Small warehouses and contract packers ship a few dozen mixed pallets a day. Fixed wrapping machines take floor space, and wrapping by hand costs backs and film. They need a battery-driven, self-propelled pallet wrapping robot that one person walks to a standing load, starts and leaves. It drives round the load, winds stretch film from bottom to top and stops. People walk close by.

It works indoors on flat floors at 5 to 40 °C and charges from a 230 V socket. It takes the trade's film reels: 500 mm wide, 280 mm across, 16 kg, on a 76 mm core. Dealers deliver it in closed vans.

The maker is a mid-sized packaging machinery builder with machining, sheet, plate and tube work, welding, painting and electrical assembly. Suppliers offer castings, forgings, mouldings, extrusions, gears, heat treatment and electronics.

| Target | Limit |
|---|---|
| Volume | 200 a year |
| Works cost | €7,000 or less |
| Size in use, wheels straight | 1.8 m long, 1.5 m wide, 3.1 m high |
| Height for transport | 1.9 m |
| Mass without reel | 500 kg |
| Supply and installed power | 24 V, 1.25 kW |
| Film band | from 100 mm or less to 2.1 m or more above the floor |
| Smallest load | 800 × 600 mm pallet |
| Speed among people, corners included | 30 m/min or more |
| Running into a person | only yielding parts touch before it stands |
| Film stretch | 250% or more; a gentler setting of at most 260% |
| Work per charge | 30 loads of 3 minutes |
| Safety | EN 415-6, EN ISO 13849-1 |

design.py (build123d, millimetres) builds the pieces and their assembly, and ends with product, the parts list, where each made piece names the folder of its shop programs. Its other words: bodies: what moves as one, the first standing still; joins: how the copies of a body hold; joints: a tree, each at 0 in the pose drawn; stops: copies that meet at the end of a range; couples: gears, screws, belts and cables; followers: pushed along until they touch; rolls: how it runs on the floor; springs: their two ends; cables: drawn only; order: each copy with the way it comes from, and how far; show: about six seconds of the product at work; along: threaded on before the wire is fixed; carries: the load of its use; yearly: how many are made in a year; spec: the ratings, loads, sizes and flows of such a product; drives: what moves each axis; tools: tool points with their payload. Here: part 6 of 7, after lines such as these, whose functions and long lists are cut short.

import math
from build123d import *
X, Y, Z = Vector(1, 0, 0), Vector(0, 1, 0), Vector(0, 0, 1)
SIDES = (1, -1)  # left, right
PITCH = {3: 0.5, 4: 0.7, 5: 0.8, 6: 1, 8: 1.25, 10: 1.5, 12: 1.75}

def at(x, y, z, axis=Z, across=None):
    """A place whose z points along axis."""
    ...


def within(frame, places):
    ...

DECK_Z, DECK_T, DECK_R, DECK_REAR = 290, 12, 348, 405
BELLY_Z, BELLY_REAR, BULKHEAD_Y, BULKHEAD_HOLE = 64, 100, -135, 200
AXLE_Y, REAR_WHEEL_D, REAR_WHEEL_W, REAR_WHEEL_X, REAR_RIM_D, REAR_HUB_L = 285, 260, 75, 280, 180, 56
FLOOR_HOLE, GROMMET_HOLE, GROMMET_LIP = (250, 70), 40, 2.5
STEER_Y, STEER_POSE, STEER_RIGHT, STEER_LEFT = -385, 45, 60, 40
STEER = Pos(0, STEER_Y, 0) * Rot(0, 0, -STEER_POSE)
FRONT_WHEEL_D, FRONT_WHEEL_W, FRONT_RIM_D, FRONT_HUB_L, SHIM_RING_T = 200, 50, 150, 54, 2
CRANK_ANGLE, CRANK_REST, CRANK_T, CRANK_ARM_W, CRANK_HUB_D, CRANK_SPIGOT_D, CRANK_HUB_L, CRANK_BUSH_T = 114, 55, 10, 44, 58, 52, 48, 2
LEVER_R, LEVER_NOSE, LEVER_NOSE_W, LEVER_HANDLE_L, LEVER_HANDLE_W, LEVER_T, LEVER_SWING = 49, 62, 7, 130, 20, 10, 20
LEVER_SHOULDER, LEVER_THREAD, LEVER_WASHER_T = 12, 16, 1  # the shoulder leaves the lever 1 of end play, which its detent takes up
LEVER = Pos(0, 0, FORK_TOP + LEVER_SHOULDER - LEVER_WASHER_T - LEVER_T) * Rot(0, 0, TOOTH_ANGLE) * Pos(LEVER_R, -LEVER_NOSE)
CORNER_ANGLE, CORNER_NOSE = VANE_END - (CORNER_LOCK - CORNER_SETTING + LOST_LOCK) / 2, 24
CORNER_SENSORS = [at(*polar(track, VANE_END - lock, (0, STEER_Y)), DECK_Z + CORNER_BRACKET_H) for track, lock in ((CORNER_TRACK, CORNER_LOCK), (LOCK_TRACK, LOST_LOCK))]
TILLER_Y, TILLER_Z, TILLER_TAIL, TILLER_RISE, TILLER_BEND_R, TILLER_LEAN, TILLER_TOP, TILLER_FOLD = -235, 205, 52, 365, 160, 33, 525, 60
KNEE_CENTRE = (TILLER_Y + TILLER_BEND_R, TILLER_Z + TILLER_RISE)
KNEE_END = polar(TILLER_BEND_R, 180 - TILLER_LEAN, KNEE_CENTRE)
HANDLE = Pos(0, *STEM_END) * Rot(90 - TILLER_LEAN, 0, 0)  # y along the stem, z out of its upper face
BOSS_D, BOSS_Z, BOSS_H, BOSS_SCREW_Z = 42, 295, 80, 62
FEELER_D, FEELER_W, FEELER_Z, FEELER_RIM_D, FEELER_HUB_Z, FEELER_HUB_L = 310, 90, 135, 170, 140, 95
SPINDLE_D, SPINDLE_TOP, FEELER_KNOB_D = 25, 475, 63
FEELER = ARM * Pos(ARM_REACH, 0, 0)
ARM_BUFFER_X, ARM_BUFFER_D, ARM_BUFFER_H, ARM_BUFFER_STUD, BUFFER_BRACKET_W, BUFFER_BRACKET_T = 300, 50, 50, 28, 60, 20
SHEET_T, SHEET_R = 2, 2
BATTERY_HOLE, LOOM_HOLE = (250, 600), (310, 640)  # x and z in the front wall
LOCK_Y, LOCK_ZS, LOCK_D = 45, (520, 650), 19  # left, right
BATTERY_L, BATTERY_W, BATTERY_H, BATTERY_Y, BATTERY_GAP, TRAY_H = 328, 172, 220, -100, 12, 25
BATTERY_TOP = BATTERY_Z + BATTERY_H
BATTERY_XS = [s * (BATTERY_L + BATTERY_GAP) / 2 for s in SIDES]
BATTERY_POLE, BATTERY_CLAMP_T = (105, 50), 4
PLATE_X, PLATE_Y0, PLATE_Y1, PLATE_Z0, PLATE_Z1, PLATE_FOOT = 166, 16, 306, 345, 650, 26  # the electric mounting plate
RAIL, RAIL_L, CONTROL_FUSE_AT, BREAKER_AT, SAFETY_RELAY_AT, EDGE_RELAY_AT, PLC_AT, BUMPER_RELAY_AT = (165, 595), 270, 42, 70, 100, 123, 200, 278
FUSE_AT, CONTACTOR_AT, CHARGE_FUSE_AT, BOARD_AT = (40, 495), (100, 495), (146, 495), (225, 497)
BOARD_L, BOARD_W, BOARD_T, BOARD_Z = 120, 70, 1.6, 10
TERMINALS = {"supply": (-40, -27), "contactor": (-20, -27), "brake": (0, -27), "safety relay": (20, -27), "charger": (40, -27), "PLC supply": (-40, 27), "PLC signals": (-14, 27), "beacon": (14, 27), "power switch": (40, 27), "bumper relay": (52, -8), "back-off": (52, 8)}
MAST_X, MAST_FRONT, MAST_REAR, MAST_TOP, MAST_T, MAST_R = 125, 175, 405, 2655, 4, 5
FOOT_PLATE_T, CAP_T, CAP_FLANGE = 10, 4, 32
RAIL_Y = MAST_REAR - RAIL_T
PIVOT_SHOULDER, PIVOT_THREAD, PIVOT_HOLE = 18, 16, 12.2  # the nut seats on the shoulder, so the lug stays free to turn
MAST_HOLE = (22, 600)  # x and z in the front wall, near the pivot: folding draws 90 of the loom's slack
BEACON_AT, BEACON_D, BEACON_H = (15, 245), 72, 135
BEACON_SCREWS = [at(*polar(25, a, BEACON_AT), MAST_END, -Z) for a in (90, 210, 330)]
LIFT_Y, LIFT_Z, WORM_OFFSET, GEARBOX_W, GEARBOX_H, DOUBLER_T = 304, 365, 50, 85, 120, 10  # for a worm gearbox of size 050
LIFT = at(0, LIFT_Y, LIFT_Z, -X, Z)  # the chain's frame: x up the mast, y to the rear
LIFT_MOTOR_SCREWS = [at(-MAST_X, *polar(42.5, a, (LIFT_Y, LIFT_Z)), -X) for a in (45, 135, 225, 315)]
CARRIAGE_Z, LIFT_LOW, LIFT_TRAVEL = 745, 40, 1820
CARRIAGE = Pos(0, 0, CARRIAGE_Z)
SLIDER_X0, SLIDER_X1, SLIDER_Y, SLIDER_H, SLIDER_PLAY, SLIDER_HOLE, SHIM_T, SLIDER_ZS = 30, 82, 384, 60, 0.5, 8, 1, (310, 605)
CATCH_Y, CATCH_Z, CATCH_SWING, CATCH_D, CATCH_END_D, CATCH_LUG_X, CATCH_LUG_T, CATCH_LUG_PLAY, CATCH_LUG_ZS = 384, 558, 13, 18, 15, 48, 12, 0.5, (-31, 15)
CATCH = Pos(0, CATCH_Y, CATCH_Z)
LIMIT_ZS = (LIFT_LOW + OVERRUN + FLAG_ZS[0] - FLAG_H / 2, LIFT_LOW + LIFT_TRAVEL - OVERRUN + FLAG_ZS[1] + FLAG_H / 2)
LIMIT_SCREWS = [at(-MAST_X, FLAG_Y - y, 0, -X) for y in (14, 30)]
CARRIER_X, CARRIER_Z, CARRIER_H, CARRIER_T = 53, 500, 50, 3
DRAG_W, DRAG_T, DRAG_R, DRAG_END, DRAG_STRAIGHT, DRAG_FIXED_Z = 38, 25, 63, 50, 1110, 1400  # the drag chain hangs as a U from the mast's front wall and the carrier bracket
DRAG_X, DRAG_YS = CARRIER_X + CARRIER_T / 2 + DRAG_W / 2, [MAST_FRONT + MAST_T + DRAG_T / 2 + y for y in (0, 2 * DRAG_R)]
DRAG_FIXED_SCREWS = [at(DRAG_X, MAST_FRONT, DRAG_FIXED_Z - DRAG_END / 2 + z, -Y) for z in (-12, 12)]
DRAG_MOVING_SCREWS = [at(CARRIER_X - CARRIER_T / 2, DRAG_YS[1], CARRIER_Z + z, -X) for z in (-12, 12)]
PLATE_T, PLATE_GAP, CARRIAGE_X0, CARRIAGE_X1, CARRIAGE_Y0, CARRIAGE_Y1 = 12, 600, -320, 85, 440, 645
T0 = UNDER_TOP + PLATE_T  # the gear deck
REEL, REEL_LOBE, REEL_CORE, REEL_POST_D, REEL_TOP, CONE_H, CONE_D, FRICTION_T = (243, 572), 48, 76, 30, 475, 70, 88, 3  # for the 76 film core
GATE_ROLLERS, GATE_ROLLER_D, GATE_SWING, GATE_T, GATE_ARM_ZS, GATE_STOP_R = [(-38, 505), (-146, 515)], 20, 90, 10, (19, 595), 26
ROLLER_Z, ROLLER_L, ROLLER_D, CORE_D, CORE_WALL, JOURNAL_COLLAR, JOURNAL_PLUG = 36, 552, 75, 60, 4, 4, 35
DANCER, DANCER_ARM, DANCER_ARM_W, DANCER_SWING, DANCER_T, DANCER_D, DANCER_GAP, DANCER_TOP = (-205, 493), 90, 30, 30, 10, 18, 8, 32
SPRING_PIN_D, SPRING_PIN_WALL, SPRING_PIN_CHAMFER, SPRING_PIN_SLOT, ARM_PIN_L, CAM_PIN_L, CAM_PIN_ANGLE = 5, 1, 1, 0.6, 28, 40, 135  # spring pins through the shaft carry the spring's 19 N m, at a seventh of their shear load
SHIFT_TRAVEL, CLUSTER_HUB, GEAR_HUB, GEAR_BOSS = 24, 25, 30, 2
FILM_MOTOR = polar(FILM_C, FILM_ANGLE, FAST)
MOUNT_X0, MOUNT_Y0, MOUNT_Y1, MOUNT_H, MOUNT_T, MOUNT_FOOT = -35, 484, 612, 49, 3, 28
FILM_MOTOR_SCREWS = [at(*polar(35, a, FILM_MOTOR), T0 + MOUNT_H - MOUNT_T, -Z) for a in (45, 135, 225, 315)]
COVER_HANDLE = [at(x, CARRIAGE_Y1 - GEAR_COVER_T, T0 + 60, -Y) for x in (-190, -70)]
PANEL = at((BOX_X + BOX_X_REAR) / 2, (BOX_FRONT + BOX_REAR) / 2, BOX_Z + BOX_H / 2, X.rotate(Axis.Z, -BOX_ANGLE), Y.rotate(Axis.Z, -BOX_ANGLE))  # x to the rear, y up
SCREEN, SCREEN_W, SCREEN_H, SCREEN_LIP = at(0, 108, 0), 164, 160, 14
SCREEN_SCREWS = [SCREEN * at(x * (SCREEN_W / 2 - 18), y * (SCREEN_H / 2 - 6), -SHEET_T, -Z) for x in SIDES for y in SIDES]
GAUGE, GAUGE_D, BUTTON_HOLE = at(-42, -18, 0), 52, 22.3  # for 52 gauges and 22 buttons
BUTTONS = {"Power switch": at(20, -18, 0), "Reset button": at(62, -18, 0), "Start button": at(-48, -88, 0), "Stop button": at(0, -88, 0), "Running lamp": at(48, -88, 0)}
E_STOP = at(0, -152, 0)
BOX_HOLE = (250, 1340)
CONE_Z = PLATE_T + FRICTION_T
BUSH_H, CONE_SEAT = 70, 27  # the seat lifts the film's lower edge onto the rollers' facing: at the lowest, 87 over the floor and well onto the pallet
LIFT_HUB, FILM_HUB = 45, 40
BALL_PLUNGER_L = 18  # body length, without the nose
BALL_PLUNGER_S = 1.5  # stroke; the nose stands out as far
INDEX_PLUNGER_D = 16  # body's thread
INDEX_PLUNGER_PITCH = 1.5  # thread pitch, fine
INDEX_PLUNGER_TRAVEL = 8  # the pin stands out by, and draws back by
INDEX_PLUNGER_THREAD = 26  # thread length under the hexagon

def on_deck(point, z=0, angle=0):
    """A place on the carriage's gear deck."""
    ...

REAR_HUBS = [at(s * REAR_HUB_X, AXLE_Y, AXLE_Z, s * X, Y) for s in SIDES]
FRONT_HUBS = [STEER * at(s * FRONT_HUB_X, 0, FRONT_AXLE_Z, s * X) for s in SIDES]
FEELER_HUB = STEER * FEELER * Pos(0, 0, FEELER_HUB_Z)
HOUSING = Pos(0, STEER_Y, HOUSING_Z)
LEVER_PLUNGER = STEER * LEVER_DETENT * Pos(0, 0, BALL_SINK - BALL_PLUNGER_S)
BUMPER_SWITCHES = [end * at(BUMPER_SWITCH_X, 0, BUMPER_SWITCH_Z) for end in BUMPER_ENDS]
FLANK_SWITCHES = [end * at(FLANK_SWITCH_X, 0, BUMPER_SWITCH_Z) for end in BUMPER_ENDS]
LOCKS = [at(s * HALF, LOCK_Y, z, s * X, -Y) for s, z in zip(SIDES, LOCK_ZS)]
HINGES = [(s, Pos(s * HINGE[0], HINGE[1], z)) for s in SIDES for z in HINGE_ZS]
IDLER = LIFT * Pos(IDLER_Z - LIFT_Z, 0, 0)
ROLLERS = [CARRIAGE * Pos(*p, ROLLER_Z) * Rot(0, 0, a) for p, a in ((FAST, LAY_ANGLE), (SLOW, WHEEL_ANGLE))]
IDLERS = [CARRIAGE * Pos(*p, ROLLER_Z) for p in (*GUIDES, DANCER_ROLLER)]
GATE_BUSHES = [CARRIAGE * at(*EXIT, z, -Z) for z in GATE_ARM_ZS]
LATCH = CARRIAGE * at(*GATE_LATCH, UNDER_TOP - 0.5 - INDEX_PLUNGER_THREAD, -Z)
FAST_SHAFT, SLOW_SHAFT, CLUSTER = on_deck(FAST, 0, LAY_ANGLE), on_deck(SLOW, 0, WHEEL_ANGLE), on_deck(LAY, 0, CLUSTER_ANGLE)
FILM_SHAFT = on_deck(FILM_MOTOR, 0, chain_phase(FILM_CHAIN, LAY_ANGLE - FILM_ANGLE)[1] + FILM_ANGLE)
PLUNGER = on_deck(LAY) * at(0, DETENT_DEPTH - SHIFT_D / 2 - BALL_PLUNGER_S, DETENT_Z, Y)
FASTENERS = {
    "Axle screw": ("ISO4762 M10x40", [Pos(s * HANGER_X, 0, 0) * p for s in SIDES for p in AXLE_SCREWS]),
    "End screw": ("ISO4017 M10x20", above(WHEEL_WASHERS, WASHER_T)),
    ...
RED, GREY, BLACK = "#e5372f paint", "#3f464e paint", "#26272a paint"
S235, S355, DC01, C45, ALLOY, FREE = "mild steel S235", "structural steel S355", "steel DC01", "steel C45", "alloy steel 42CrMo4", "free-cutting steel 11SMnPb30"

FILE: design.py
MADE = [
    (S235, BLACK, "Deck, Rim, Left skirt, Right skirt, Belly plate, Bulkhead, Rear plate, Axle hanger, Mast upright, Mast rest, Bumper bracket, Fork plate, Fork cheek, Stop bar, Buffer bracket, Tiller stem, Tiller loop, Tiller lug, Feeler arm, Feeler root"),
    (S235, BLACK, "Bumper end plate, Bumper clamp, Spring crank, Release lever, Support, Lift blade, Chain lug"),
    (S355, BLACK, "Steering post, Stop pin, Crank hub, Crank pin, Spring anchor, Tiller sleeve, Tiller pin, Feeler boss, Steering housing"),
    ("spring steel", BLACK, "Bumper strip"),
    ("spring steel", "blackened steel", "Steering spring, Tiller spring, Catch spring, Dancer spring"),
    (DC01, RED, "Hood skirt, Hood top, Hood channel, Hood cheek, Hood ring, Control box, Box end, Fixing plate, Gear cover"),
    (DC01, GREY, "Left cabinet wall, Right cabinet wall, Cabinet roof, Cabinet floor, Cabinet door, Right cabinet door, Channel floor, Mast cap, Front cover, Idler cover, Side cover, Motor hatch, Chain guard"),
    (S235, GREY, "Mast, Mast side, Mast rail, Mast foot, Mast doubler, Mast apron, Mast lug"),
    (S235, RED, "Carriage back, Nip guard, Infeed guard, Motor mount"),
    ("aluminium 6061-T6", RED, "Carriage base, Carriage top, Lower gate arm, Upper gate arm, Gate post"),
    ("aluminium 5052-H32", RED, "Gate panel"),
    (DC01, "zinc steel", "Corner bracket, Battery tray, Mounting plate, Apron shim, Slider shim, Sensing plate, Sensor bracket, Carrier bracket, Bumper packer"),
    (S235, "zinc steel", "Corner vane, Battery clamp, Chain yoke, Catch lug, Slider nut, Shift bridge, Dancer arm, Dancer cam, Idler spacer"),
    (FREE, "zinc steel", "Fork pin, Guard tie, Bridge pillar, Sprocket spacer, Wheel spacer, Guide spacer, Dancer spacer, Spring post, Cam post, Feeler spindle, Reel post"),
    (S355, "zinc steel", "Catch shaft, Catch finger, Catch pawl"),
    (ALLOY, "steel", "Idler shaft"),
    (C45, "steel", "Front axle, Gate roller, Guide shaft, Dancer roller shaft, Dancer shaft"),
    (ALLOY, "blackened steel", "Positioning shaft, Fixed gear 42, Fixed gear 46, Sliding gear 42, Sliding gear 38, Sliding pinion, Roller wheel"),
    (S235, "steel", "Roller core"),
    (S355, "steel", "Lower journal, Fast journal, Slow journal"),
    ("TPU", "dark blue rubber", "Roller facing"),
    ("aluminium 6061-T6", "anodised aluminium", "Guide roller"),
    ("acetal (POM)", "white plastic", "Slider"),
    ("acetal (POM)", "black plastic", "Reel cone, Reel bush"),
    ("phenolic laminate", "brown plastic", "Friction disc"),
    ("FR4", "green", "Interface board"),
]


def thread(male, d, pitch, a, b):
    return {"male": male, "d": d, "pitch": pitch, "from": list(a), "to": list(b)}


def stud(d, pitch, z0, z1, male=True):
    return [thread(male, d, pitch, (0, 0, z0), (0, 0, z1))]


def taps(places, m, start, end):
    return [thread(False, m, PITCH[m], *((p * Pos(0, 0, -z)).position for z in (start, end))) for p in places]


def bought(name, material, finish, grams=None, threads=None, **more):
    return {"bought": name, "material": material, "finish": finish, **({"grams": grams} if grams else {}), **({"threads": threads} if threads else {}), **more}


TRANSAXLE = "transaxle: DC motor 24 V 550 W 3000 rpm, gearbox 26:1 with differential, spring brake 6 N m with hand release"
LIFT_MOTOR = "worm gear motor 24 V 350 W 2100 rpm, size 050, 80:1, self-locking, 57 N m, with Hall encoder"
FILM_GEAR_MOTOR = "planetary gear motor 24 V 200 W, 82 mm, 8:1, 375 rpm, 4.7 N m"
REAR_WHEEL, FRONT_WHEEL, FEELER_WHEEL = "drive wheel 260 x 75, solid rubber, keyed bore 25, 300 kg", "wheel 200 x 50, solid rubber, seats for two 6204, 300 kg", "pneumatic wheel 310 x 90, 2 bar, seats for two 6204"
HINGE_UNIT, LOCK_UNIT = "lift-off bullet hinge 12 x 60, screw-on leaf, weld-on socket", "cam lock 19 x 16, cranked cam 35"
RING_TERMINAL = "crimp ring terminal M6, blue, 1.5-2.5 mm2"
PLUNGER_UNIT = "ball plunger M8 x 18, socket, steel, heavy spring, 38 to 61 N"
DRAG_CHAIN = "drag chain 38 x 25, radius 63, 1310 long, with tapped end brackets and a 16-core chain cable"
LATCH_UNIT = "index plunger M16x1.5, pin 10, travel 8, no rest position"
BEACON, TOUCH_SCREEN, GAUGE_UNIT = "flashing beacon with sounder 24 V 3 W, 72 mm", "colour touch screen 6.5 inch, 24 V 6 W", "battery gauge 24 V, 52 mm"
PATCHED = ("End screw", "Shaft screw")  # these turn; all others without a lock nut go in with medium threadlocker
BOUGHT = {
    "Transaxle": bought(TRANSAXLE, "aluminium", "dark grey paint", 14000),
    "Half shaft": bought(TRANSAXLE, "steel", "steel", 1550, taps([Pos(0, 0, REAR_HUB_L)], 10, 0.2, 26)),
    "Rear wheel centre": bought(REAR_WHEEL, "aluminium", "#77787a paint", 1900),
    "Rear tyre": bought(REAR_WHEEL, "rubber", "black rubber", 2300),
    "Front wheel centre": bought(FRONT_WHEEL, "aluminium", "#8a8885 paint", 950),
    "Front tyre": bought(FRONT_WHEEL, "rubber", "dark grey rubber", 760),
    "Feeler rim": bought(FEELER_WHEEL, "steel", "light grey paint", 1500),
    "Feeler tyre": bought(FEELER_WHEEL, "rubber", "black rubber", 1600),
    "Wheel key": bought("parallel key DIN6885 A 8 x 7 x 40", "steel", "steel"),
    "Lift key": bought("parallel key DIN6885 A 6 x 6 x 20", "steel", "steel"),
    "Long key": bought("parallel key DIN6885 A 5 x 5 x 70", "steel", "steel"),
    "Short key": bought("parallel key DIN6885 A 5 x 5 x 25", "steel", "steel"),
    "Cluster key": bought("parallel key DIN6885 A 8 x 7 x 20", "steel", "steel"),
    "End washer": bought("large washer ISO7093 M10, 30 x 2.5", "steel", "zinc steel"),
    "Apron washer": bought("clamping washer DIN 6340 10.5, 28 x 4, hardened", "hardened steel", "blackened steel"),
    "Shaft washer": bought("large washer ISO7093 M8, 24 x 2", "steel", "zinc steel"),
    "Shim ring": bought("shim ring DIN 988 20 x 28 x 2", "steel", "steel"),
    "Circlip": bought("shaft circlip DIN 471 12 x 1, groove 11.5 x 1.1", "spring steel", "blackened steel", 0.496),
    **{name: bought("flanged plain bush 16 x 18 x 12, flange 24, plastic", "acetal (POM)", "grey plastic") for name in ("Tiller bush", "Dancer bush")},
    **{name: bought(f"slotted spring pin ISO 8752 5 x {length}, heavy duty, 17.54 kN", "spring steel", "oiled spring steel", grams) for name, length, grams in (("Arm pin", ARM_PIN_L, 2.567), ("Cam pin", CAM_PIN_L, 3.687))},
    "Plain bush": bought("flanged plain bush 12 x 14 x 12, flange 20, plastic", "acetal (POM)", "grey plastic"),
    "Bumper rubber": bought("three-rib bumper profile 110 high, EPDM, by the metre", "rubber EPDM", "black rubber", 1500),
    "Bumper switch": bought("panel plunger switch M12, two contacts, 5.5 mm overtravel, 24 V 6 A", "pa6", "black plastic", 45, stud(12, 1, -17, 0)),
    "Flank switch": bought("barrel plunger switch M12, two NC contacts, forced open at 1 mm, 4 mm travel, 24 V 3 A", "brass", "nickel", 25, stud(12, 1, -17, 0)),
    "Switch nut": bought("hex lock nut M12x1", "brass", "nickel", None, stud(12, 1, -3, 0, False)),
    "Sensor nut": bought("hex lock nut M18x1", "brass", "nickel", None, stud(18, 1, -3, 0, False)),
    "Socket nut": bought("hex lock nut M20x1.5", "brass", "nickel", None, stud(20, 1.5, -3, 0, False)),
    "Lock nut": bought(LOCK_UNIT, "steel", "zinc steel", None, stud(LOCK_D, 1, -3, 0, False)),
    "Lock barrel": bought(LOCK_UNIT, "zinc", "black paint", None, stud(LOCK_D, 1, -16, 0)),
    "Lock cam": bought(LOCK_UNIT, "steel", "zinc steel"),
    "Left hinge leaf": bought(HINGE_UNIT, "mild steel S235", GREY),
    "Right hinge leaf": bought(HINGE_UNIT, "mild steel S235", GREY),
    "Hinge socket half": bought(HINGE_UNIT, "mild steel S235", GREY),
    "Shoulder screw": bought("low-head shoulder screw 12 x 12, M10 x 16, head 18 x 3", "steel", "blackened steel", None, stud(10, 1.5, -LEVER_SHOULDER - LEVER_THREAD, -LEVER_SHOULDER)),
    "Lever washer": bought("shim ring DIN 988 12 x 18 x 1", "steel", "steel"),
    "Crank bush": bought("flanged plain bush 40 x 44 x 20, flange 52, plastic", "acetal (POM)", "grey plastic"),
    "Steering buffer": bought("rubber buffer 50 x 50, M10 stud", "rubber", "black rubber", 190, stud(10, 1.5, -ARM_BUFFER_STUD, 0)),
    "Pivot bolt": bought("low-head shoulder screw 12 x 18, M10 x 16, head 18 x 3", "steel", "blackened steel", None, stud(10, 1.5, -PIVOT_SHOULDER - PIVOT_THREAD, -PIVOT_SHOULDER)),

    **{name: bought("inductive proximity sensor M12, flush, 4 mm, 24 V", "brass", "nickel", 30, stud(12, 1, -CORNER_NOSE, 0)) for name in ("Corner sensor", "Lock sensor")},
    "Dancer sensor": bought("analogue inductive sensor M18, 0 to 10 V, 8 mm, 24 V", "brass", "nickel", 60, stud(18, 1, -28, 0)),
    "Photocell": bought("diffuse photo sensor M18, 1 m, 24 V", "pbt", "black plastic", 25, stud(18, 1, -60, 0)),
    "Limit sensor": bought("inductive proximity sensor 18 x 18 x 36, 5 mm, 24 V", "pbt", "orange plastic", 16, taps(LIMIT_SCREWS, 4, MAST_T, 16)),
    "Tiller button": bought("snap-in push button 20 mm, momentary, 2 NO, 24 V 3 A", "pa6", "black plastic", 7),
    "Tiller plug": bought("ribbed tube plug 60 x 40", "HDPE", "black plastic"),
    "Tiller magnet": bought("neodymium channel magnet 60 x 15 x 6, two countersunk holes, 300 N", "steel", "nickel", 40),
    "Arm plug": bought("ribbed tube plug 60 x 30", "HDPE", "black plastic"),
    "Clamp screw": bought("star knob 32, M8x16 stud", "pa6", "black plastic", None, stud(8, 1.25, -16, 0)),
    "Feeler knob": bought("star knob 63, M10x20 stud", "pa6", "black plastic", None, stud(10, 1.5, -20, 0)),
    "Hood grip": bought("snap-in recessed grip 108 x 48", "ABS", "black plastic"),
    "Grommet": bought("rubber grommet for a 40 mm hole, 40 x 32, flange 45, 2 mm panel", "rubber", "black rubber", flexible=True),
    "Mast grommet": bought("rubber grommet for a 40 mm hole, 40 x 32, flange 45, 4 mm panel", "rubber", "black rubber", flexible=True),
    "Bulkhead grommet": bought("rubber grommet for a 40 mm hole, 40 x 32, flange 45, 10 mm panel", "rubber", "black rubber", flexible=True),
    "Earth washer": bought("serrated lock washer DIN 6798 A 6.4", "spring steel", "zinc steel"),
    "Earth terminal": bought(RING_TERMINAL, "copper, tinned", "tin", 1.15),
    "Earth sleeve": bought(RING_TERMINAL, "PVC", "blue plastic"),
    "Cable gland": bought("cable gland M12x1.5, 3 to 6.5 mm", "pa6", "black plastic", None, stud(12, 1.5, -MOUNT_T - 4, 0)),
    "Gland nut": bought("hex lock nut M12x1.5", "pa6", "black plastic", None, stud(12, 1.5, -3, 0, False)),
    "Battery": bought("sealed deep-cycle lead-acid battery 12 V 110 Ah", "lead-acid cells in a PP case", "dark grey plastic", 32000),
    "DIN rail": bought("mounting rail EN 60715 35 x 7.5", "steel", "zinc steel"),
    "Main breaker": bought("DC circuit breaker, two poles, 63 A", "pa6", "light grey plastic", 230),
    "Control fuse": bought("rail fuse holder with fuse 10 x 38, 6 A", "pa6", "light grey plastic", 60),
    **{name: bought("safety relay 24 V, two channels, cross-fault detection, monitored reset, feedback loop, contacts 6 A", "pa6", "yellow plastic", 190) for name in ("Safety relay", "Bumper relay")},
    "Edge relay": bought("safety edge relay 24 V for 8k2 edges, two contacts 2 A", "pa6", "yellow plastic", 150),
    "PLC": bought("PLC 24 V 8 W, 16 inputs, 12 outputs, 4 analogue channels", "ABS", "light grey plastic", 450),
    "Main fuse": bought("fuse holder with strip fuse 80 A", "pa6", "black plastic", 60),
    "Charge fuse": bought("fuse holder with strip fuse 20 A", "pa6", "black plastic", 60),
    "Contactor": bought("DC contactor 100 A with mirror contact, coil 24 V 10 W", "pa6", "black plastic", 380),
    "Traction drive": bought("DC motor controller 24 V 70 A, four quadrants, an enable input for each direction and a crawl input", "aluminium", "black anodised aluminium", 450),
    "Motor drive": bought("DC motor controller 24 V 40 A, four quadrants, an enable input for each direction", "aluminium", "black anodised aluminium", 260),
    "Charger": bought("battery charger 230 V to 24 V 15 A, with drive inhibit contact", "aluminium", "aluminium", 2200),
    "Mains inlet": bought("IEC appliance inlet C14, 10 A, with fuse, snap-in, 2 mm panel", "pa6", "black plastic", 17),
    "Standoff": bought("hexagon standoff M3 x 10, male and female", "brass", "nickel", None, stud(3, 0.5, -6, 0) + stud(3, 0.5, BOARD_Z, BOARD_Z - 7, False)),
    "Beacon base": bought(BEACON, "PC", "light grey plastic", 90, taps(within(Pos(-BEACON_AT[0], -BEACON_AT[1], -MAST_TOP), BEACON_SCREWS), 4, CAP_T, 14)),
    "Beacon lens": bought(BEACON, "PC", "red plastic", 40),
    "Beacon sounder": bought(BEACON, "PC", "#27304f plastic", 120),
    "Lift gear motor": bought(LIFT_MOTOR, "aluminium and steel", "grey paint", 7500, taps(within(LIFT.inverse(), LIFT_MOTOR_SCREWS), 8, MAST_T + DOUBLER_T, 28)),
    "Lift motor shaft": bought(LIFT_MOTOR, "steel", "steel", 410),
    "Lift sprocket": bought("sprocket 08B-1, 15 teeth, bore 20, keyway 6", "steel C45", "steel", None, taps([at(0, LIFT_HUB / 2, 15, Y)], 6, 0, LIFT_HUB / 2 - 10)),
    "Film sprocket": bought("sprocket 06B-1, 17 teeth, bore 17, keyway 5", "steel C45", "steel", None, taps([at(0, FILM_HUB / 2, 15, Y)], 6, 0, FILM_HUB / 2 - 8.5)),
    "Lift chain": bought("roller chain 08B-1, simplex, 351 pitches, inner links at both ends", "steel", "grey steel", 3200),
    "Chain pin": bought("hardened end pin 4.45 x 33 for 08B-1 anchors", "hardened steel", "hardened steel"),
    "Catch spring pin": bought("grooved pin with neck DIN 1469 C 6 x 25", "steel", "zinc steel"),
    "Film chain": bought("roller chain 06B-1, simplex, 60 pitches", "steel", "grey steel", 235),
    "Idler bush": bought("wrapped PTFE-lined bush 25 x 28 x 25", "steel", "tin"),
    "Idler sprocket": bought("sprocket 08B-1, 15 teeth, bore 28", "steel C45", "steel"),
    "Buffer": bought("rubber buffer 25 x 20, M6 stud", "rubber", "black rubber", None, stud(6, 1, -FOOT_PLATE_T, 0)),
    "Safety edge": bought("self-adhesive contact safety edge 15 x 18, 8k2, made up as a frame 1570 round", "rubber EPDM", "black rubber", 320),
    "Drag chain fixed end": bought(DRAG_CHAIN, "pa6", "black plastic", None, taps(DRAG_FIXED_SCREWS, 5, MAST_T, 14)),
    "Drag chain moving end": bought(DRAG_CHAIN, "pa6", "black plastic", None, taps(DRAG_MOVING_SCREWS, 5, CARRIER_T, 14)),
    "Latch body": bought(LATCH_UNIT, "zinc steel", "zinc steel", 38, stud(INDEX_PLUNGER_D, INDEX_PLUNGER_PITCH, -1, -INDEX_PLUNGER_THREAD)),
    "Latch pin": bought(LATCH_UNIT, "steel pin, blackened, with a pa6 knob", "black", 38),
    "Latch nut": bought("hex lock nut M16x1.5", "steel", "zinc steel", None, stud(INDEX_PLUNGER_D, INDEX_PLUNGER_PITCH, -3, 0, False)),
    "Gate switch": bought("magnetic safety switch M18, two reed contacts, 24 V", "pbt", "yellow plastic", 30, stud(18, 1, -PLATE_T - 4, 0)),
    "Gate magnet": bought("press-in actuating magnet 10 x 10, in a brass cup", "brass", "nickel"),
    "Film gear motor": bought(FILM_GEAR_MOTOR, "steel", "black paint", 4200, taps(within(Pos(-FILM_MOTOR[0], -FILM_MOTOR[1], -T0 - MOUNT_H), FILM_MOTOR_SCREWS), 6, MOUNT_T, 18)),
    "Film motor shaft": bought(FILM_GEAR_MOTOR, "steel", "steel", 170),
    "Ball plunger": bought(PLUNGER_UNIT, "mild steel", "blackened steel", 5.39, stud(8, 1.25, -BALL_PLUNGER_L, 0)),
    "Plunger ball": bought(PLUNGER_UNIT, "hardened steel", "hardened steel", 0.372),
    "Pull knob": bought("ball knob 32, M6 stud", "bakelite", "black plastic", None, stud(6, 1, -6, 0)),
    "Wing screw": bought("wing screw M5 x 10, DIN 316", "steel", "zinc steel", None, stud(5, 0.8, -10, 0)),
    "Bow handle": bought("bow handle 120, M6 bushes", "pa6", "black plastic", None, taps([at(p.position.X, 0, 0, -Y) for p in COVER_HANDLE], 6, 0, 12)),
    "Carriage socket": bought("circular panel socket, 16 pins, 10 A a pin", "zinc", "nickel", 30, stud(20, 1.5, -MOUNT_T - 8, 0) + stud(22, 1, 3, 14)),
    "Carriage plug": bought("keyed circular cable plug, 16 pins, 10 A a pin", "zinc", "nickel", 60, stud(22, 1, 4, 14, False)),
    "Touch screen": bought(TOUCH_SCREEN, "ABS", "dark grey plastic", 650, taps(within(SCREEN.inverse(), SCREEN_SCREWS), 4, SHEET_T, 9)),
    "Screen glass": bought(TOUCH_SCREEN, "glass", "#6f7b8a plastic", 48),
    "Battery gauge": bought(GAUGE_UNIT, "ABS", "black plastic", 90, stud(GAUGE_D, 2, -42, 0)),
    "Gauge ring": bought("fixing ring M52 x 2 for panel instruments", "ABS", "black plastic", None, stud(GAUGE_D, 2, -SHEET_T - 8, -SHEET_T, False)),
    "Power switch": bought("latching push button head 22 mm", "pa6", "dark grey plastic", None, stud(22, 1.5, -18, 0)),
    "Reset button": bought("push button head 22 mm, blue", "pa6", "#3c4a6a plastic", None, stud(22, 1.5, -18, 0)),
    "Start button": bought("push button head 22 mm, green", "pa6", "dark green plastic", None, stud(22, 1.5, -18, 0)),
    "Stop button": bought("push button head 22 mm, red", "pa6", "dark red plastic", None, stud(22, 1.5, -18, 0)),
    "Running lamp": bought("signal lamp head 22 mm, LED 24 V", "PC", "light grey plastic", None, stud(22, 1.5, -18, 0)),
    "Emergency stop": bought("emergency stop button 22 mm, 40 mm head, twist release", "pa6", "red plastic", None, stud(22, 1.5, -19, 0)),
    "Stop legend disc": bought("emergency stop legend disc 60 mm", "PVC", "yellow plastic"),
    "Contact block": bought("fixing ring with contact block for 22 mm heads, 24 V 6 A", "pa6", "grey plastic", 30, stud(22, 1.5, -18, -SHEET_T, False)),
}


def fastener(name, standard_name):
    if name not in PATCHED:
        return {"bought": standard_name}
    m, length = map(int, standard_name.split()[1].lstrip("M").split("x"))
    return bought(f"screw {standard_name} with adhesive patch DIN 267-27", "steel", "zinc steel", None, stud(m, PITCH[m], -length, 0))


def each(*names):
    """Copies by name: "Slider 4" gives Slider-1 to Slider-4, "Slider-2" itself, a fastener's name all its copies."""
    out = []
    for name in names:
        stem, _, count = name.rpartition(" ")
        if name in FASTENERS:
            stem, count = name, len(FASTENERS[name][1])
        out += [name] if "-" in name else [f"{stem}-{k + 1}" for k in range(int(count))]
    return out


def bearing(name, *numbers, which=("inner", "outer")):
    return [f"{name} {side} ring-{k}" for k in numbers for side in which]


def inner(name, *numbers):
    return bearing(name, *numbers, which=["inner"])


def outer(name, *numbers):
    return bearing(name, *numbers, which=["outer"])


def way_of(place, way=Z):
    return (place * Pos(*way)).position - place.position


def hinge(name, on, place, axis=Z, **more):
    return {"name": name, "type": "hinge", "on": on, "moves": name, "at": list(place.position), "axis": list(axis), **more}


def slide(name, on, place, travel, **more):
    return {"name": name, "type": "slide", "on": on, "moves": name, "at": list(place.position), "axis": list(Z), "range": travel, **more}


def joined(how, base, *others):
    return [[base, other, how] for other in each(*others)]


def put(names, way=Z, travel=300, **more):
    return {"put": each(*names.split(", ")) if isinstance(names, str) else names, "from": list(way), "travel": travel, **more}


def led(names, *moves):
    return {"put": each(*names.split(", ")) if isinstance(names, str) else names, "path": [list(m) for m in moves]}


def first(name):
    return {"put": each(*name.split(", "))}


def group(name, *steps):
    return {"group": name, "steps": list(steps)}


def driven(name, *numbers, travel=None):
    """Steps that drive these fasteners home, each along its own axis."""
    standard_name, places = FASTENERS[name]
    ways = {}
    for k in numbers or range(1, len(places) + 1):
        ways.setdefault(tuple(round(v, 5) for v in way_of(places[k - 1])), []).append(f"{name}-{k}")
    length = int(standard_name.rpartition("x")[2]) if "x" in standard_name else 12
    return [put(names, way, travel or length + 4) for way, names in ways.items()]


def both(make):
    """What make gives for the left (1, +x) and the right (2, -x) side."""
    return [item for k, s, side in ((1, 1, "left"), (2, -1, "right")) for item in make(k, s, side)]


def wire(d, finish, *corners):
    """A cable by its corners, each rounded to four diameters. A corner is a point on the frame, or (body, point)."""
    bodies = [c[0] if isinstance(c, tuple) and isinstance(c[0], str) else "frame" for c in corners]
    points = [Vector(c if body == "frame" else c[1]) for c, body in zip(corners, bodies)]
    ways = [(b - a).normalized() for a, b in zip(points, points[1:])]
    route = [[bodies[0], list(points[0]), list(ways[0])]]
    for body, p, a, b in zip(bodies[1:], points[1:], ways, ways[1:]):
        back = 4 * d * math.tan(math.radians(a.get_angle(b)) / 2)
        route += [[body, list(p - a * back), list(a)]] + [[body, list(p + b * back), list(b)]] * (back > 1)
    return {"d": d, "finish": finish + " rubber", "through": route + [[bodies[-1], list(points[-1]), list(ways[-1])]]}


def point(place, x=0, y=0, z=0):
    return (place * Pos(x, y, z)).position


def lead(y, z, face, lane):
    """From a terminal this high over the mounting plate, out to a lane of its own."""
    return [(PLATE_X + face, y, z), (lane, y, z)]


def board_lead(name, lane):
    return lead(BOARD_AT[0] + TERMINALS[name][0], BOARD_AT[1] + TERMINALS[name][1], BOARD_Z + BOARD_T, lane)


def down_floor(dx, dy, z):
    return [(FLOOR_HOLE[0] + dx, FLOOR_HOLE[1] + dy, h) for h in (DECK_Z + 50, z)]


def into_mast(lane, dx, dz, y):
    """From a lane in the cabinet, through its front wall and a slack loop under the channel, to this far inside the mast. dx, dz: the cable's place in the loom."""
    (x0, z0), (x1, z1) = (LOOM_HOLE[0] + dx, LOOM_HOLE[1] + dz), (MAST_HOLE[0] - dx, MAST_HOLE[1] + dz)
    return [(lane, 130, z0 + 15), (x0, 60, z0), (x0, -50 - dx, z0), (x1, -50 - dx, z0), (x1, 60, z1 - 100), (x1, 130, z1), (x1, y, z1)]


def to_panel(y, dy, dz):
    """Up beside the drag chain, over its fixed end, and down to the control box's hole."""
    y1, top = BOX_HOLE[0] + dy, DRAG_FIXED_Z + 130 + dz
    return [(44, y, 900), (44, y, top), (100, y1, top), (100, y1, BOX_HOLE[1] + dz)]


def from_battery_bay(s, dx, dz, y0, y1):
    return [(s * BATTERY_HOLE[0] + dx, y, BATTERY_HOLE[1] + dz) for y in (y0, y1)]


def pole(k, rise, dx=0):
    """Over the battery poles, counted from the left: 0 is plus, 3 is minus."""
    return BATTERY_XS[k // 2] + SIDES[k % 2] * BATTERY_POLE[0] + dx, BATTERY_Y + BATTERY_POLE[1], BATTERY_TOP + 14 + rise


def behind(place, depth, x=0, y=0):
    return point(PANEL * place, x, y, -depth)


def riding(body, place, *points):
    return [(body, point(place, *p)) for p in points]


STEER_X, DECK = way_of(STEER, X), on_deck((0, 0))
WHEEL_BEARINGS = {"left front wheel": (1, 2), "right front wheel": (3, 4), "feeler wheel": (5, 6)}
IDLER_NAMES, GATE_ROLLER_NAMES = ("first guide roller", "exit roller", "dancer roller"), ("first gate roller", "second gate roller")
DOORS = ("Cabinet door-1", "Right cabinet door-1")
BODIES = {
    "frame": ["Deck-1"],
    **dict(both(lambda k, s, side: [
        (f"{side} wheel", [f"{name}-{k}" for name in ("Half shaft", "Wheel key", "Rear wheel centre", "Rear tyre", "End washer", "End screw")]),
        (f"{side} front wheel", [f"Front wheel centre-{k}", f"Front tyre-{k}", *outer("Wheel bearing", 2 * k - 1, 2 * k)]),
        (f"{side} door", [DOORS[k - 1], f"Hinge socket half-{2 * k - 1}", f"Hinge socket half-{2 * k}", f"Lock barrel-{k}", f"Lock nut-{k}"]),
        (f"{side} lock", [f"Lock cam-{k}"])])),
    "steering": each("Steering post-1", "Stop pin-1", "Fork plate-1", "Fork cheek 2", "Fork pin 3", "Tiller spring-1", "Fork screw", "Stop bar-1", "Tiller magnet-1", "Magnet screw", "Front axle-1", "Shim ring 2", "Feeler arm-1", "Feeler root-1", "Arm plug-1", "Feeler boss-1", "Clamp screw-1", "Feeler screw")
    + each("Corner vane-1", "Vane screw", "Shoulder screw-1", "Lever washer-1", "Lever stop", "Ball plunger-2")
    + [f"End {name}-{k}" for name in ("washer", "screw") for k in (3, 4, 6)] + inner("Steering bearing", 1, 2) + inner("Wheel bearing", 1, 2, 3, 4),
    "spring crank": each("Spring crank-1", "Crank hub-1", "Crank pin-1", "Crank bush 2"),
    "spring release": ["Release lever-1"],
    "release detent": ["Plunger ball-2"],
    "tiller": each("Tiller stem-1", "Tiller sleeve-1", "Tiller lug 2", "Tiller pin-1", "Tiller loop 2", "Tiller bush 2", "Tiller button 2", "Tiller plug-1"),
    "feeler height": each("Feeler spindle-1", "Feeler knob-1", "Shim ring-3", "End washer-5", "End screw-5") + inner("Wheel bearing", 5, 6),
    "feeler wheel": each("Feeler rim-1", "Feeler tyre-1") + outer("Wheel bearing", 5, 6),
    "lift sprocket": each("Lift motor shaft-1", "Lift key-1", "Lift sprocket-1", "Sprocket set screw-1"),
    "idler": ["Idler sprocket-1", "Idler bush-1"],
    "lift": each("Support-1", "Lift blade-1", "Chain lug 2", "Chain yoke 2", "Chain pin 2", "Adjuster screw", "Adjuster nut", "Slider 4", "Slider shim 4", "Slider nut 4", "Slider screw", "Sensing plate 2", "Carrier bracket-1", "Drag chain moving end-1", "Carrier screw", "Support screw", "Hanger pin",
                 "Catch lug 2", "Catch screw", "Catch spring pin-1", "Catch spring-1",
                 "Carriage back-1", "Nip guard-1", "Infeed guard-1", "Infeed screw", "Carriage base-1", "Carriage top-1", "Carriage screw", "Base screw", "Top screw", "Guide screw", "Guide shaft 2", "Guide spacer 2", "Safety edge-1", "Plain bush-3", "Dancer bush-1",
                 "Gate stop", "Gate switch-1", *each("Dancer spacer 6")[2:],
                 "Bridge pillar 2", "Shift bridge-1", "Pillar screw", "Bridge screw", "Ball plunger-1", "Motor mount-1", "Mount screw", "Film gear motor-1", "Film motor screw", "Film chain-1",
                 "Cable gland-1", "Gland nut-1", "Carriage socket-1", "Socket nut-1", "Carriage plug-1", "Gear cover-1", "Gear cover screw", "Wing screw 2", "Bow handle-1", "Handle screw", "Dancer stop", "Spring post-1", "Dancer spring-1",
                 "Sensor bracket 2", "Sensor bracket screw", "Dancer sensor-1", "Photocell-1", "Sensor nut 2", "Reel post-1", "Friction disc-1", "Reel post screw", "Shaft washer-3", "Shaft screw-3")
    + outer("Roller bearing", 1, 2, 3, 4) + inner("Guide bearing", 1, 2, 3, 4),
    "fall catch": each("Catch shaft-1", "Catch finger-1", "Catch pawl 2"),
    "fast roller": each("Roller core-1", "Roller facing-1", "Lower journal-1", "Fast journal-1", "Long key-1", "Sprocket spacer-1", "Film sprocket-1", "Sprocket set screw-2", "Fixed gear 42-1", "Fixed gear 46-1", "Shaft washer-1", "Shaft screw-1") + inner("Roller bearing", 1, 2),
    "slow roller": each("Roller core-2", "Roller facing-2", "Lower journal-2", "Slow journal-1", "Short key-1", "Wheel spacer-1", "Roller wheel-1", "Shaft washer-2", "Shaft screw-2") + inner("Roller bearing", 3, 4),
    "film motor": each("Film motor shaft-1", "Short key-2", "Film sprocket-2", "Sprocket set screw-3"),
    "gear shift": each("Positioning shaft-1", "Circlip 2", "Pull knob-1"),
    "detent": ["Plunger ball-1"],
    "cluster": each("Sliding pinion-1", "Cluster key-1", "Sliding gear 42-1", "Sliding gear 38-1", "Plain bush 2"),
    "dancer": each("Dancer shaft-1", "Dancer arm 2", "Arm pin 2", "Dancer cam-1", "Cam pin-1", "Cam post-1", "Dancer roller shaft-1", "Dancer spacer 2", "Dancer roller screw") + inner("Guide bearing", 5, 6),
    "gate": each("Lower gate arm-1", "Upper gate arm-1", "Gate post-1", "Gate panel-1", "Gate screw", "Plain bush-4", "Plain bush-5", "Gate magnet-1", "Latch body-1", "Latch nut-1") + outer("Gate bearing", 1, 2, 3, 4),
    "gate latch": ["Latch pin-1"],
    **{name: [f"Gate roller-{k + 1}", *inner("Gate bearing", 2 * k + 1, 2 * k + 2)] for k, name in enumerate(GATE_ROLLER_NAMES)},
    **{name: [f"Guide roller-{k + 1}", *outer("Guide bearing", 2 * k + 1, 2 * k + 2)] for k, name in enumerate(IDLER_NAMES)},
    "reel cone": ["Reel cone-1"],
    "reel bush": ["Reel bush-1"],
}
JOINS = [  # plates are MAG fillet welded; sheet is TIG stitched and dressed flush
    *joined("weld", "Deck-1", "Rim-1", "Left skirt-1", "Right skirt-1", "Rear plate-1", "Axle hanger 2", "Mast upright 2", "Buffer bracket-1", "Spring anchor-1"),
    *joined("weld", "Belly plate-1", "Left skirt-1", "Right skirt-1", "Bulkhead-1", "Bumper bracket 2"),  # the brackets from behind only: the strip lies on their faces
    *joined("weld", "Bulkhead-1", "Left skirt-1", "Right skirt-1"),
    *joined("weld", "Rear plate-1", "Axle hanger 2"),
    *joined("weld", "Rim-1", "Left skirt-1"),
    *joined("weld", "Mast rest-1", "Mast upright 2"),
    *joined("press", "Deck-1", "Hood pin"),
    *joined("glue", "Bumper strip-1", "Bumper rubber-1"),
    *joined("press", "Steering housing-1", *outer("Steering bearing", 1, 2)),
    *joined("weld", "Fork plate-1", "Steering post-1", "Stop pin-1", "Fork cheek 2"),
    *joined("press", "Fork plate-1", "Lever stop"),
    *joined("weld", "Spring crank-1", "Crank hub-1", "Crank pin-1"),
    *joined("press", "Crank hub-1", "Crank bush 2"),
    *joined("weld", "Stop bar-1", "Fork cheek 2"),
    *joined("weld", "Tiller stem-1", "Tiller loop 2", "Tiller sleeve-1", "Tiller lug 2"),
    *joined("weld", "Tiller pin-1", "Tiller lug 2"),
    *joined("press", "Tiller sleeve-1", "Tiller bush 2"),
    *joined("press", "Tiller stem-1", "Tiller plug-1"),
    *joined("snap", "Tiller stem-1", "Tiller button 2"),
    *joined("weld", "Feeler arm-1", "Feeler root-1", "Feeler boss-1"),
    *joined("press", "Feeler arm-1", "Arm plug-1"),
    *joined("press", "Feeler rim-1", *outer("Wheel bearing", 5, 6)),
    *joined("weld", "Hood skirt-1", "Hood top-1", "Hood ring-1"),
    *joined("weld", "Hood top-1", "Hood cheek 2"),
    *joined("weld", "Hood channel-1", "Hood cheek 2"),
    *joined("snap", "Hood skirt-1", "Hood grip 2"),
    ["Hood ring-1", "Deck-1", "rests"],
    *both(lambda k, s, side: [
        *joined("press", f"Front wheel centre-{k}", *outer("Wheel bearing", 2 * k - 1, 2 * k)),
        *joined("weld", f"{side.title()} cabinet wall-1", f"Cabinet roof-{k}", f"Cabinet floor-{k}"),
        *joined("weld", DOORS[k - 1], f"Hinge socket half-{2 * k - 1}", f"Hinge socket half-{2 * k}"),
        *joined("press", f"Roller core-{k}", f"Lower journal-{k}", ("Fast journal-1", "Slow journal-1")[k - 1]),
        *joined("glue", f"Roller core-{k}", f"Roller facing-{k}")]),
    *joined("press", "Left cabinet wall-1", *each("Wall nut")[:8]),
    *joined("press", "Right cabinet wall-1", *each("Wall nut")[8:]),
    *joined("press", "Mounting plate-1", "Plate nut", "Standoff nut"),
    *joined("press", "Fixing plate-1", "Box nut"),
    *joined("snap", "Right cabinet wall-1", "Mains inlet-1"),
    *joined("snap", "DIN rail-1", "Control fuse-1", "Main breaker-1", "Safety relay-1", "Edge relay-1", "PLC-1", "Bumper relay-1"),
    *joined("weld", "Mast-1", "Mast side-1", "Mast rail-1", "Mast foot-1", "Mast lug-1"),
    *joined("weld", "Mast side-1", "Mast rail-2", "Mast foot-1", "Mast doubler-1", "Mast lug-2"),
    *joined("weld", "Mast foot-1", "Mast apron-1", "Mast doubler-1", "Mast rail 2"),
    *joined("press", "Idler sprocket-1", "Idler bush-1"),
    *joined("weld", "Lift blade-1", "Support-1", "Chain lug 2"),
    *joined("press", "Support-1", "Hanger pin", "Catch spring pin-1"),
    *joined("weld", "Catch shaft-1", "Catch finger-1", "Catch pawl 2"),
    *joined("glue", "Carriage base-1", "Safety edge-1"),
    *joined("press", "Carriage base-1", "Plain bush-3", "Gate stop", *outer("Roller bearing", 1, 3)),
    *joined("press", "Carriage top-1", "Dancer bush-1", "Dancer stop", "Spring post-1", *outer("Roller bearing", 2, 4)),
    *joined("press", "Sliding pinion-1", "Plain bush 2", "Sliding gear 42-1", "Sliding gear 38-1"),
    *joined("snap", "Positioning shaft-1", "Circlip 2"),
    *joined("press", "Dancer cam-1", "Cam post-1", "Cam pin-1"),
    *joined("press", "Dancer shaft-1", "Arm pin 2", "Cam pin-1"),
    *[[f"Dancer arm-{k}", f"Arm pin-{k}", "press"] for k in (1, 2)],
    *joined("weld", "Carriage back-1", "Nip guard-1"),
    *joined("weld", "Gate post-1", "Lower gate arm-1", "Upper gate arm-1"),
    *joined("press", "Lower gate arm-1", "Plain bush-4", *outer("Gate bearing", 1, 3)),
    *joined("press", "Upper gate arm-1", "Plain bush-5", "Gate magnet-1", *outer("Gate bearing", 2, 4)),
    *[join for k in (1, 2, 3) for join in joined("press", f"Guide roller-{k}", *outer("Guide bearing", 2 * k - 1, 2 * k))],
    *joined("weld", "Control box-1", "Box end 2"),
]
STEER_RANGE, LIFT_RANGE = [STEER_POSE - STEER_RIGHT, STEER_POSE + STEER_LEFT], [LIFT_LOW - CARRIAGE_Z, LIFT_LOW + LIFT_TRAVEL - CARRIAGE_Z]
FEELER_RANGE = [BOSS_Z + BOSS_H - SPINDLE_TOP, BOSS_Z - FEELER_HUB_Z - FEELER_HUB_L - SHIM_RING_T]
JOINTS = [
    *both(lambda k, s, side: [hinge(f"{side} wheel", "frame", REAR_HUBS[k - 1], X)]),
    hinge("steering", "frame", HOUSING, range=STEER_RANGE, holds_by="load"),  # the spring presses the feeler on the pallet; with no pallet it runs on to the buffer
    *both(lambda k, s, side: [hinge(f"{side} front wheel", "steering", FRONT_HUBS[k - 1], STEER_X)]),
    hinge("spring crank", "frame", HOUSING, range=[STEER_POSE - CRANK_REST, STEER_RANGE[1]]),
    hinge("spring release", "steering", STEER * LEVER, -Z, range=[0, LEVER_SWING], after={"steering": STEER_RANGE[0]}, holds_by=["Plunger ball-2", "Release lever-1"]),
    {**slide("release detent", "steering", LEVER_PLUNGER, [0, BALL_PLUNGER_S]), "axis": list(-Z)},
    hinge("tiller", "steering", STEER * Pos(0, TILLER_Y, TILLER_Z), STEER_X, range=[0, TILLER_FOLD], holds_by="hand"),  # let go, its spring brings it back onto its magnet
    slide("feeler height", "steering", STEER * FEELER * Pos(0, 0, BOSS_Z), FEELER_RANGE, holds_by=["Clamp screw-1", "Feeler spindle-1"]),
    hinge("feeler wheel", "feeler height", FEELER_HUB),
    slide("lift", "frame", CARRIAGE * Pos(0, RAIL_Y, SLIDER_ZS[0]), LIFT_RANGE),
    hinge("fall catch", "lift", CARRIAGE * CATCH, X, range=[0, CATCH_SWING]),
    hinge("lift sprocket", "frame", LIFT, X),
    hinge("idler", "frame", IDLER, X),
    hinge("fast roller", "lift", ROLLERS[0]),
    hinge("slow roller", "lift", ROLLERS[1]),
    hinge("film motor", "lift", FILM_SHAFT),
    slide("gear shift", "lift", CLUSTER, [0, SHIFT_TRAVEL], holds_by=["Plunger ball-1", "Positioning shaft-1"]),
    {**slide("detent", "lift", PLUNGER, [0, BALL_PLUNGER_S]), "axis": list(-Y)},
    hinge("cluster", "gear shift", CLUSTER),
    hinge("dancer", "lift", on_deck(DANCER), range=[-DANCER_SWING, 0]),
    *[hinge(name, on, place) for name, on, place in zip(IDLER_NAMES, ("lift", "lift", "dancer"), IDLERS)],
    hinge("gate", "lift", GATE_BUSHES[0], range=[0, GATE_SWING], after={"gate latch": INDEX_PLUNGER_TRAVEL}, holds_by=["Latch pin-1", "Carriage top-1"]),
    {**slide("gate latch", "gate", LATCH, [0, INDEX_PLUNGER_TRAVEL]), "axis": list(-Z), "holds_by": ["Latch body-1", "Latch pin-1"]},
    *[hinge(name, "gate", CARRIAGE * Pos(*p, ROLLER_Z)) for name, p in zip(GATE_ROLLER_NAMES, GATE_ROLLERS)],
    *[hinge(name, "lift", CARRIAGE * Pos(*REEL, z)) for name, z in (("reel cone", CONE_Z), ("reel bush", REEL_TOP - BUSH_H))],
    *both(lambda k, s, side: [
        hinge(f"{side} door", "frame", HINGES[2 * k - 2][1], s * Z, range=[0, 180], after={f"{side} lock": 90}, lifts_off=True, holds_by=[f"Lock cam-{k}", f"{side.title()} cabinet wall-1"]),
        hinge(f"{side} lock", f"{side} door", LOCKS[k - 1], X, holds_by=[f"Lock barrel-{k}", f"Lock cam-{k}"])]),
]
STOPS = [{"joint": joint, "at": end, "between": list(pair)} for joint, ends, pairs in (
    ("steering", STEER_RANGE, [("Feeler arm-1", "Steering buffer-1"), ("Stop pin-1", "Deck-1")]),
    ("spring crank", [STEER_POSE - CRANK_REST], [("Crank pin-1", "Deck-1")]),
    ("spring release", (0, LEVER_SWING), [("Release lever-1", "Lever stop-1")] * 2),
    ("tiller", (0, TILLER_FOLD), [("Tiller stem-1", "Tiller magnet-1"), ("Tiller stem-1", "Fork pin-2")]),
    ("feeler height", FEELER_RANGE, [("Feeler knob-1", "Feeler boss-1"), ("Shim ring-3", "Feeler boss-1")]),
    ("lift", LIFT_RANGE, [("Slider-1", "Buffer-1"), ("Slider-3", "Stop screw-1")]),
    ("fall catch", [CATCH_SWING], [("Catch pawl-1", "Mast rail-1")]),
    ("gear shift", (0, SHIFT_TRAVEL), [("Circlip-1", "Carriage top-1"), ("Circlip-2", "Shift bridge-1")]),
    ("dancer", (-DANCER_SWING, 0), [("Dancer arm-2", "Dancer stop-2"), ("Dancer arm-2", "Dancer stop-1")]),
    ("gate", (0, GATE_SWING), [("Lower gate arm-1", "Gate stop-1")] * 2),
) for end, pair in zip(ends, pairs)]

# Rails: 24 V from two 110 Ah batteries in series, 80 A fuse, 63 A breaker.
# Charging: 230 V 2 A from the fused inlet feeds the charger alone, whose 15 A reach the batteries through a 20 A fuse. The inlet's earth has its own screw in the deck.
#   While mains is on, the charger's inhibit contact holds contactor and brake off.
# Power, 24 V 60 A behind the contactor, 10 mm2 to each drive: traction drive (70 A) to the traction motor (28 A, 63 A peak), 2 x 6 mm2;
#   motor drive 1 (40 A) to the lift motor (18 A), 2 x 4 mm2; motor drive 2 (40 A) to the film motor (11 A), six cores of the carriage cable.
# Control, 24 V 4 A behind the 6 A control fuse, the board's fuse and the panel's power switch: PLC, screen, gauge, sensors, the three relays,
#   and the board's three switched outputs for contactor coil (0.4 A), brake (0.8 A) and beacon (0.15 A). Switched off, nothing draws current.
# The emergency stop and the gate switch lie in series in both channels of the safety relay, the four bumper switches in both of the bumper relay. In series the two feed coil and brake
#   and enable the drives, watch the contactor's mirror contact, and close again only on the reset button. Zener clamps on the board drop coil and brake within 30 ms.
#   The safety edge works the edge relay, whose contacts take the lift drive's down enable away; up stays free.
# Backing off: while the tiller's reverse button is held, its second contact bridges the bumper relay's feed on the board. The traction drive's reverse enable comes from the safety relay alone,
#   and the open bumper relay holds it to a crawl of 6 m/min; forward, lift and film stay off. The PLC starts no cycle unless it has seen that button open.
# Stopping, with 50 ms of delay and 480 kg: the rear axle runs 99 from 35 m/min, 124 from 40, 254 from 60 and 534 from 90, and the loop takes 20 more to trip.
#   The fork's nose then runs 177 of its 200 at 38 degrees of lock and 40 m/min, and 160 of its 187 at 45 degrees and 35 m/min.
#   So among people the PLC holds 40, and 35 from the corner sensor on and on the tiller. More is unlocked only for a closed-off area:
#   60, and up to 90 with the carriage in the lower half of its travel and the corner sensor on its vane. In a cycle the lock sensor means that the pallet is lost, and stops the robot.
# PLC inputs: panel and tiller buttons, two limit sensors, lift encoder, corner and lock sensors, the relays' states.
CABLES = [
    wire(7, "red", pole(1, 0), pole(1, 50), pole(2, 50), pole(2, 0)),  # series link
    wire(7, "red", pole(0, 0), *from_battery_bay(1, 8, 4, -45, 40), (258, 40, 508), (199, 40, 508)),  # plus to the fuse
    wire(7, "red", *lead(40, 482, 33, 290), *lead(61, 626, 48, 290)[::-1]),  # fuse to breaker
    wire(7, "black", pole(3, 0), (-275, -70, 596), *from_battery_bay(1, -4, -8, -70, 24), *lead(79, 626, 48, 320)[::-1]),  # minus to the breaker
    wire(7, "red", *lead(61, 564, 48, 275), *lead(88, 505, 73, 275)[::-1]),  # breaker to contactor
    wire(7, "red", *lead(112, 485, 73, 280), *lead(112, 418, 51, 280)[::-1]),  # contactor to traction drive
    wire(7, "black", *lead(79, 564, 48, 305), *lead(92, 418, 51, 305)[::-1]),  # breaker to traction drive
    *[wire(7, colour, *lead(125, z, 51, 250), *lead(190, z, 43, 250)[::-1]) for colour, z in (("red", 385), ("black", 375))],  # on to the lift drive
    *[wire(7, colour, *lead(202, z, 43, 245), *lead(265, z, 43, 245)[::-1]) for colour, z in (("red", 400), ("black", 390))],  # on to the film drive
    wire(10, "black", *lead(62, 395, 51, 258), *down_floor(6, -5, 170), (145, 65, 170), (145, 108, 170)),  # traction motor
    wire(4, "grey", *board_lead("brake", 262), *down_floor(8, 7, 185), (215, 85, 185), (215, 128.6, 185)),  # brake
    *both(lambda k, s, side: [wire(5, "grey", *lead(BUMPER_RELAY_AT + 5 * s, 556, 48, 262 + 6 * k), *down_floor(-9, 3 * s, 120 + 8 * s), (s * BULKHEAD_HOLE, -10, 120 + 8 * s), (s * BULKHEAD_HOLE, -190, 120 + 8 * s),
                                   point(BUMPER_SWITCHES[k - 1], z=70), point(BUMPER_SWITCHES[k - 1], z=24)),
                              wire(3, "grey", *[point(BUMPER_SWITCHES[k - 1], 4, 0, z) for z in (24, 42)], *[point(FLANK_SWITCHES[k - 1], z=z) for z in (42, 24)])]),  # bumper switches, and on to the flank switches
    wire(4, "grey", *lead(145, 562, 48, 286), *down_floor(-2, 9, 112), (BULKHEAD_HOLE - 8, -20, 112), (BULKHEAD_HOLE - 8, -175, 112), (90, -200, 135),
         *riding("steering", STEER, (0, 150, 150), (21, 40, 150), (21, -70, 150), (21, -130, 105), (21, -195, 88)), *riding("tiller", STEER, (10, TILLER_Y - 10, 100), (0, TILLER_Y - 10, 160), (0, TILLER_Y - 15, 188), (0, TILLER_Y - 15, 300), (0, TILLER_Y, 400), (0, TILLER_Y, KNEE_CENTRE[1] + 20), (0, *KNEE_END)),
         *riding("tiller", STEER * HANDLE, (0, -200, -2), (0, -132, 6), (0, -128, 6))),  # tiller buttons
    *[wire(2.5, colour, *riding("tiller", STEER * HANDLE, (x, -110.4, 8), (x, -79.6, 8))) for x, colour in ((3, "red"), (-3, "blue"))],  # two cores go on to the upper button

    *[wire(4, "grey", point(sensor, z=31), point(sensor, z=rise), (150 + dx, -120, 600 + dz), *from_battery_bay(1, dx, dz, -60, 22), (lane, 40, 637 + dz), *lead(y, 628, 48, lane)[::-1])
      for sensor, rise, dx, dz, y, lane in zip(CORNER_SENSORS, (236, 226), (-4, 0), (8, 0), (160, 168), (335, 342))],  # corner and lock sensors
    wire(5, "red", *lead(61, 558, 48, 256), *lead(CONTROL_FUSE_AT, 628, 48, 256)[::-1]),  # breaker to control fuse, 6 mm2
    wire(5, "grey", *lead(CONTROL_FUSE_AT, 560, 48, 250), (250, 150, 540), *board_lead("supply", 250)[::-1]),  # control supply, two cores
    wire(4, "grey", *lead(SAFETY_RELAY_AT, 566, 48, 298), *board_lead("safety relay", 298)[::-1]),  # feed for coil and brake
    wire(4, "grey", *lead(BUMPER_RELAY_AT, 566, 48, 288), *board_lead("bumper relay", 288)[::-1]),  # and on through the bumper relay
    wire(3, "grey", *lead(148, 568, 48, 294), *board_lead("back-off", 294)[::-1]),  # the tiller cable's pair from the reverse button
    wire(4, "grey", *lead(BUMPER_RELAY_AT, 632, 48, 304), *lead(SAFETY_RELAY_AT, 636, 48, 304)[::-1]),  # the bumper relay's supply, reset, feedback and enables
    wire(3, "grey", *lead(SAFETY_RELAY_AT, 622, 48, 282), *lead(100, 515, 73, 282)[::-1]),  # mirror contact
    wire(3, "grey", *lead(EDGE_RELAY_AT, 556, 48, 308), *lead(170, 410, 43, 308)[::-1]),  # enables, on from the lift drive to the others
    wire(4, "grey", *lead(285, 424, 43, 332), *lead(EDGE_RELAY_AT, 566, 48, 332)[::-1]),  # the carriage cable's signal cores, on to relays and PLC
    wire(4, "grey", *board_lead("contactor", 292), *lead(118, 510, 73, 292)[::-1]),  # contactor coil
    wire(4, "grey", *board_lead("PLC supply", 240), *lead(172, 562, 48, 240)[::-1]),
    wire(4, "grey", *board_lead("PLC signals", 240), *lead(200, 562, 48, 240)[::-1]),
    *[wire(3, "grey", *lead(y0, 556, 48, lane), *lead(y1, 422, face, lane)[::-1]) for y0, y1, face, lane in ((152, 128, 51, 312), (186, 160, 43, 316), (240, 240, 43, 320))],  # set values for the drives
    wire(8, "black", *lead(180, 415, 43, 326), *into_mast(326, 6, -8, 215), (0, 215, 720), point(LIFT, 355, -WORM_OFFSET, 68), point(LIFT, 275, -WORM_OFFSET, 68)),  # lift motor
    wire(4, "grey", *lead(215, 628, 48, 252), *into_mast(252, 7, 9, 202), (0, 202, 690), point(LIFT, 325, -WORM_OFFSET, 90), point(LIFT, 275, -WORM_OFFSET, 90)),  # lift encoder
    *[wire(4, "grey", *lead(y, 628, 48, lane), *into_mast(lane, dx, 12, 198), (15, 195, z), (-112, 195, z), (-112, sensor_y, z), (-112, sensor_y, end))
      for y, lane, dx, z, sensor_y, end in ((235, 240, 2, 740, 336, LIMIT_ZS[0] + 9), (245, 246, -4, 760, 344, LIMIT_ZS[1] - 9))],  # limit sensors
    wire(4, "grey", *board_lead("beacon", 256), *into_mast(256, -3, 7, 204), (18, 190, 780), (-105, 190, 850), (-105, 190, 2500), (*BEACON_AT, 2590), (*BEACON_AT, MAST_TOP)),  # beacon
    wire(6, "grey", *lead(255, 628, 48, 268), *into_mast(268, -10, 4, 208), *to_panel(208, 6, 6), (150, 256, BOX_HOLE[1] + 6), (145, 282, 1500), behind(SCREEN, 70, 0, -40), behind(SCREEN, 38, 0, -40)),  # screen
    wire(7, "grey", *lead(SAFETY_RELAY_AT + 5, 632, 48, 280), *into_mast(280, 10, 2, 218)[1:], *to_panel(218, -5, -5), (135, 245, BOX_HOLE[1] - 5), behind(E_STOP, 50, -8)),  # stop button and panel
    wire(4, "grey", *board_lead("power switch", 274), *into_mast(274, 1, 2, 226), *to_panel(226, -5, 6), (140, 245, BOX_HOLE[1] + 6), behind(BUTTONS["Power switch"], 72, 0, 12), behind(BUTTONS["Power switch"], 50, 0, 12)),  # power switch
    wire(3, "grey", *lead(SAFETY_RELAY_AT - 5, 632, 48, 262), *lead(145, 632, 48, 262)[::-1]),  # the panel's other cores go on to the PLC
    *[wire(3, "grey", behind(a, da, 6), behind(a, 68, 6), behind(b, 68, -6), behind(b, db, -6)) for (a, da), (b, db) in zip(*[
        [(E_STOP, 50), *[(BUTTONS[name], 50) for name in ("Start button", "Stop button", "Running lamp", "Reset button", "Power switch")], (GAUGE, 42)][k:] for k in (0, 1)])],  # loom behind the panel
    wire(10, "black", *lead(275, 415, 43, 300), *into_mast(300, -6, -6, 228), (0, 232, 900), (0, 232, DRAG_FIXED_Z + 80), (DRAG_X, DRAG_YS[0], DRAG_FIXED_Z + 80), (DRAG_X, DRAG_YS[0], DRAG_FIXED_Z)),  # carriage cable, into the drag chain
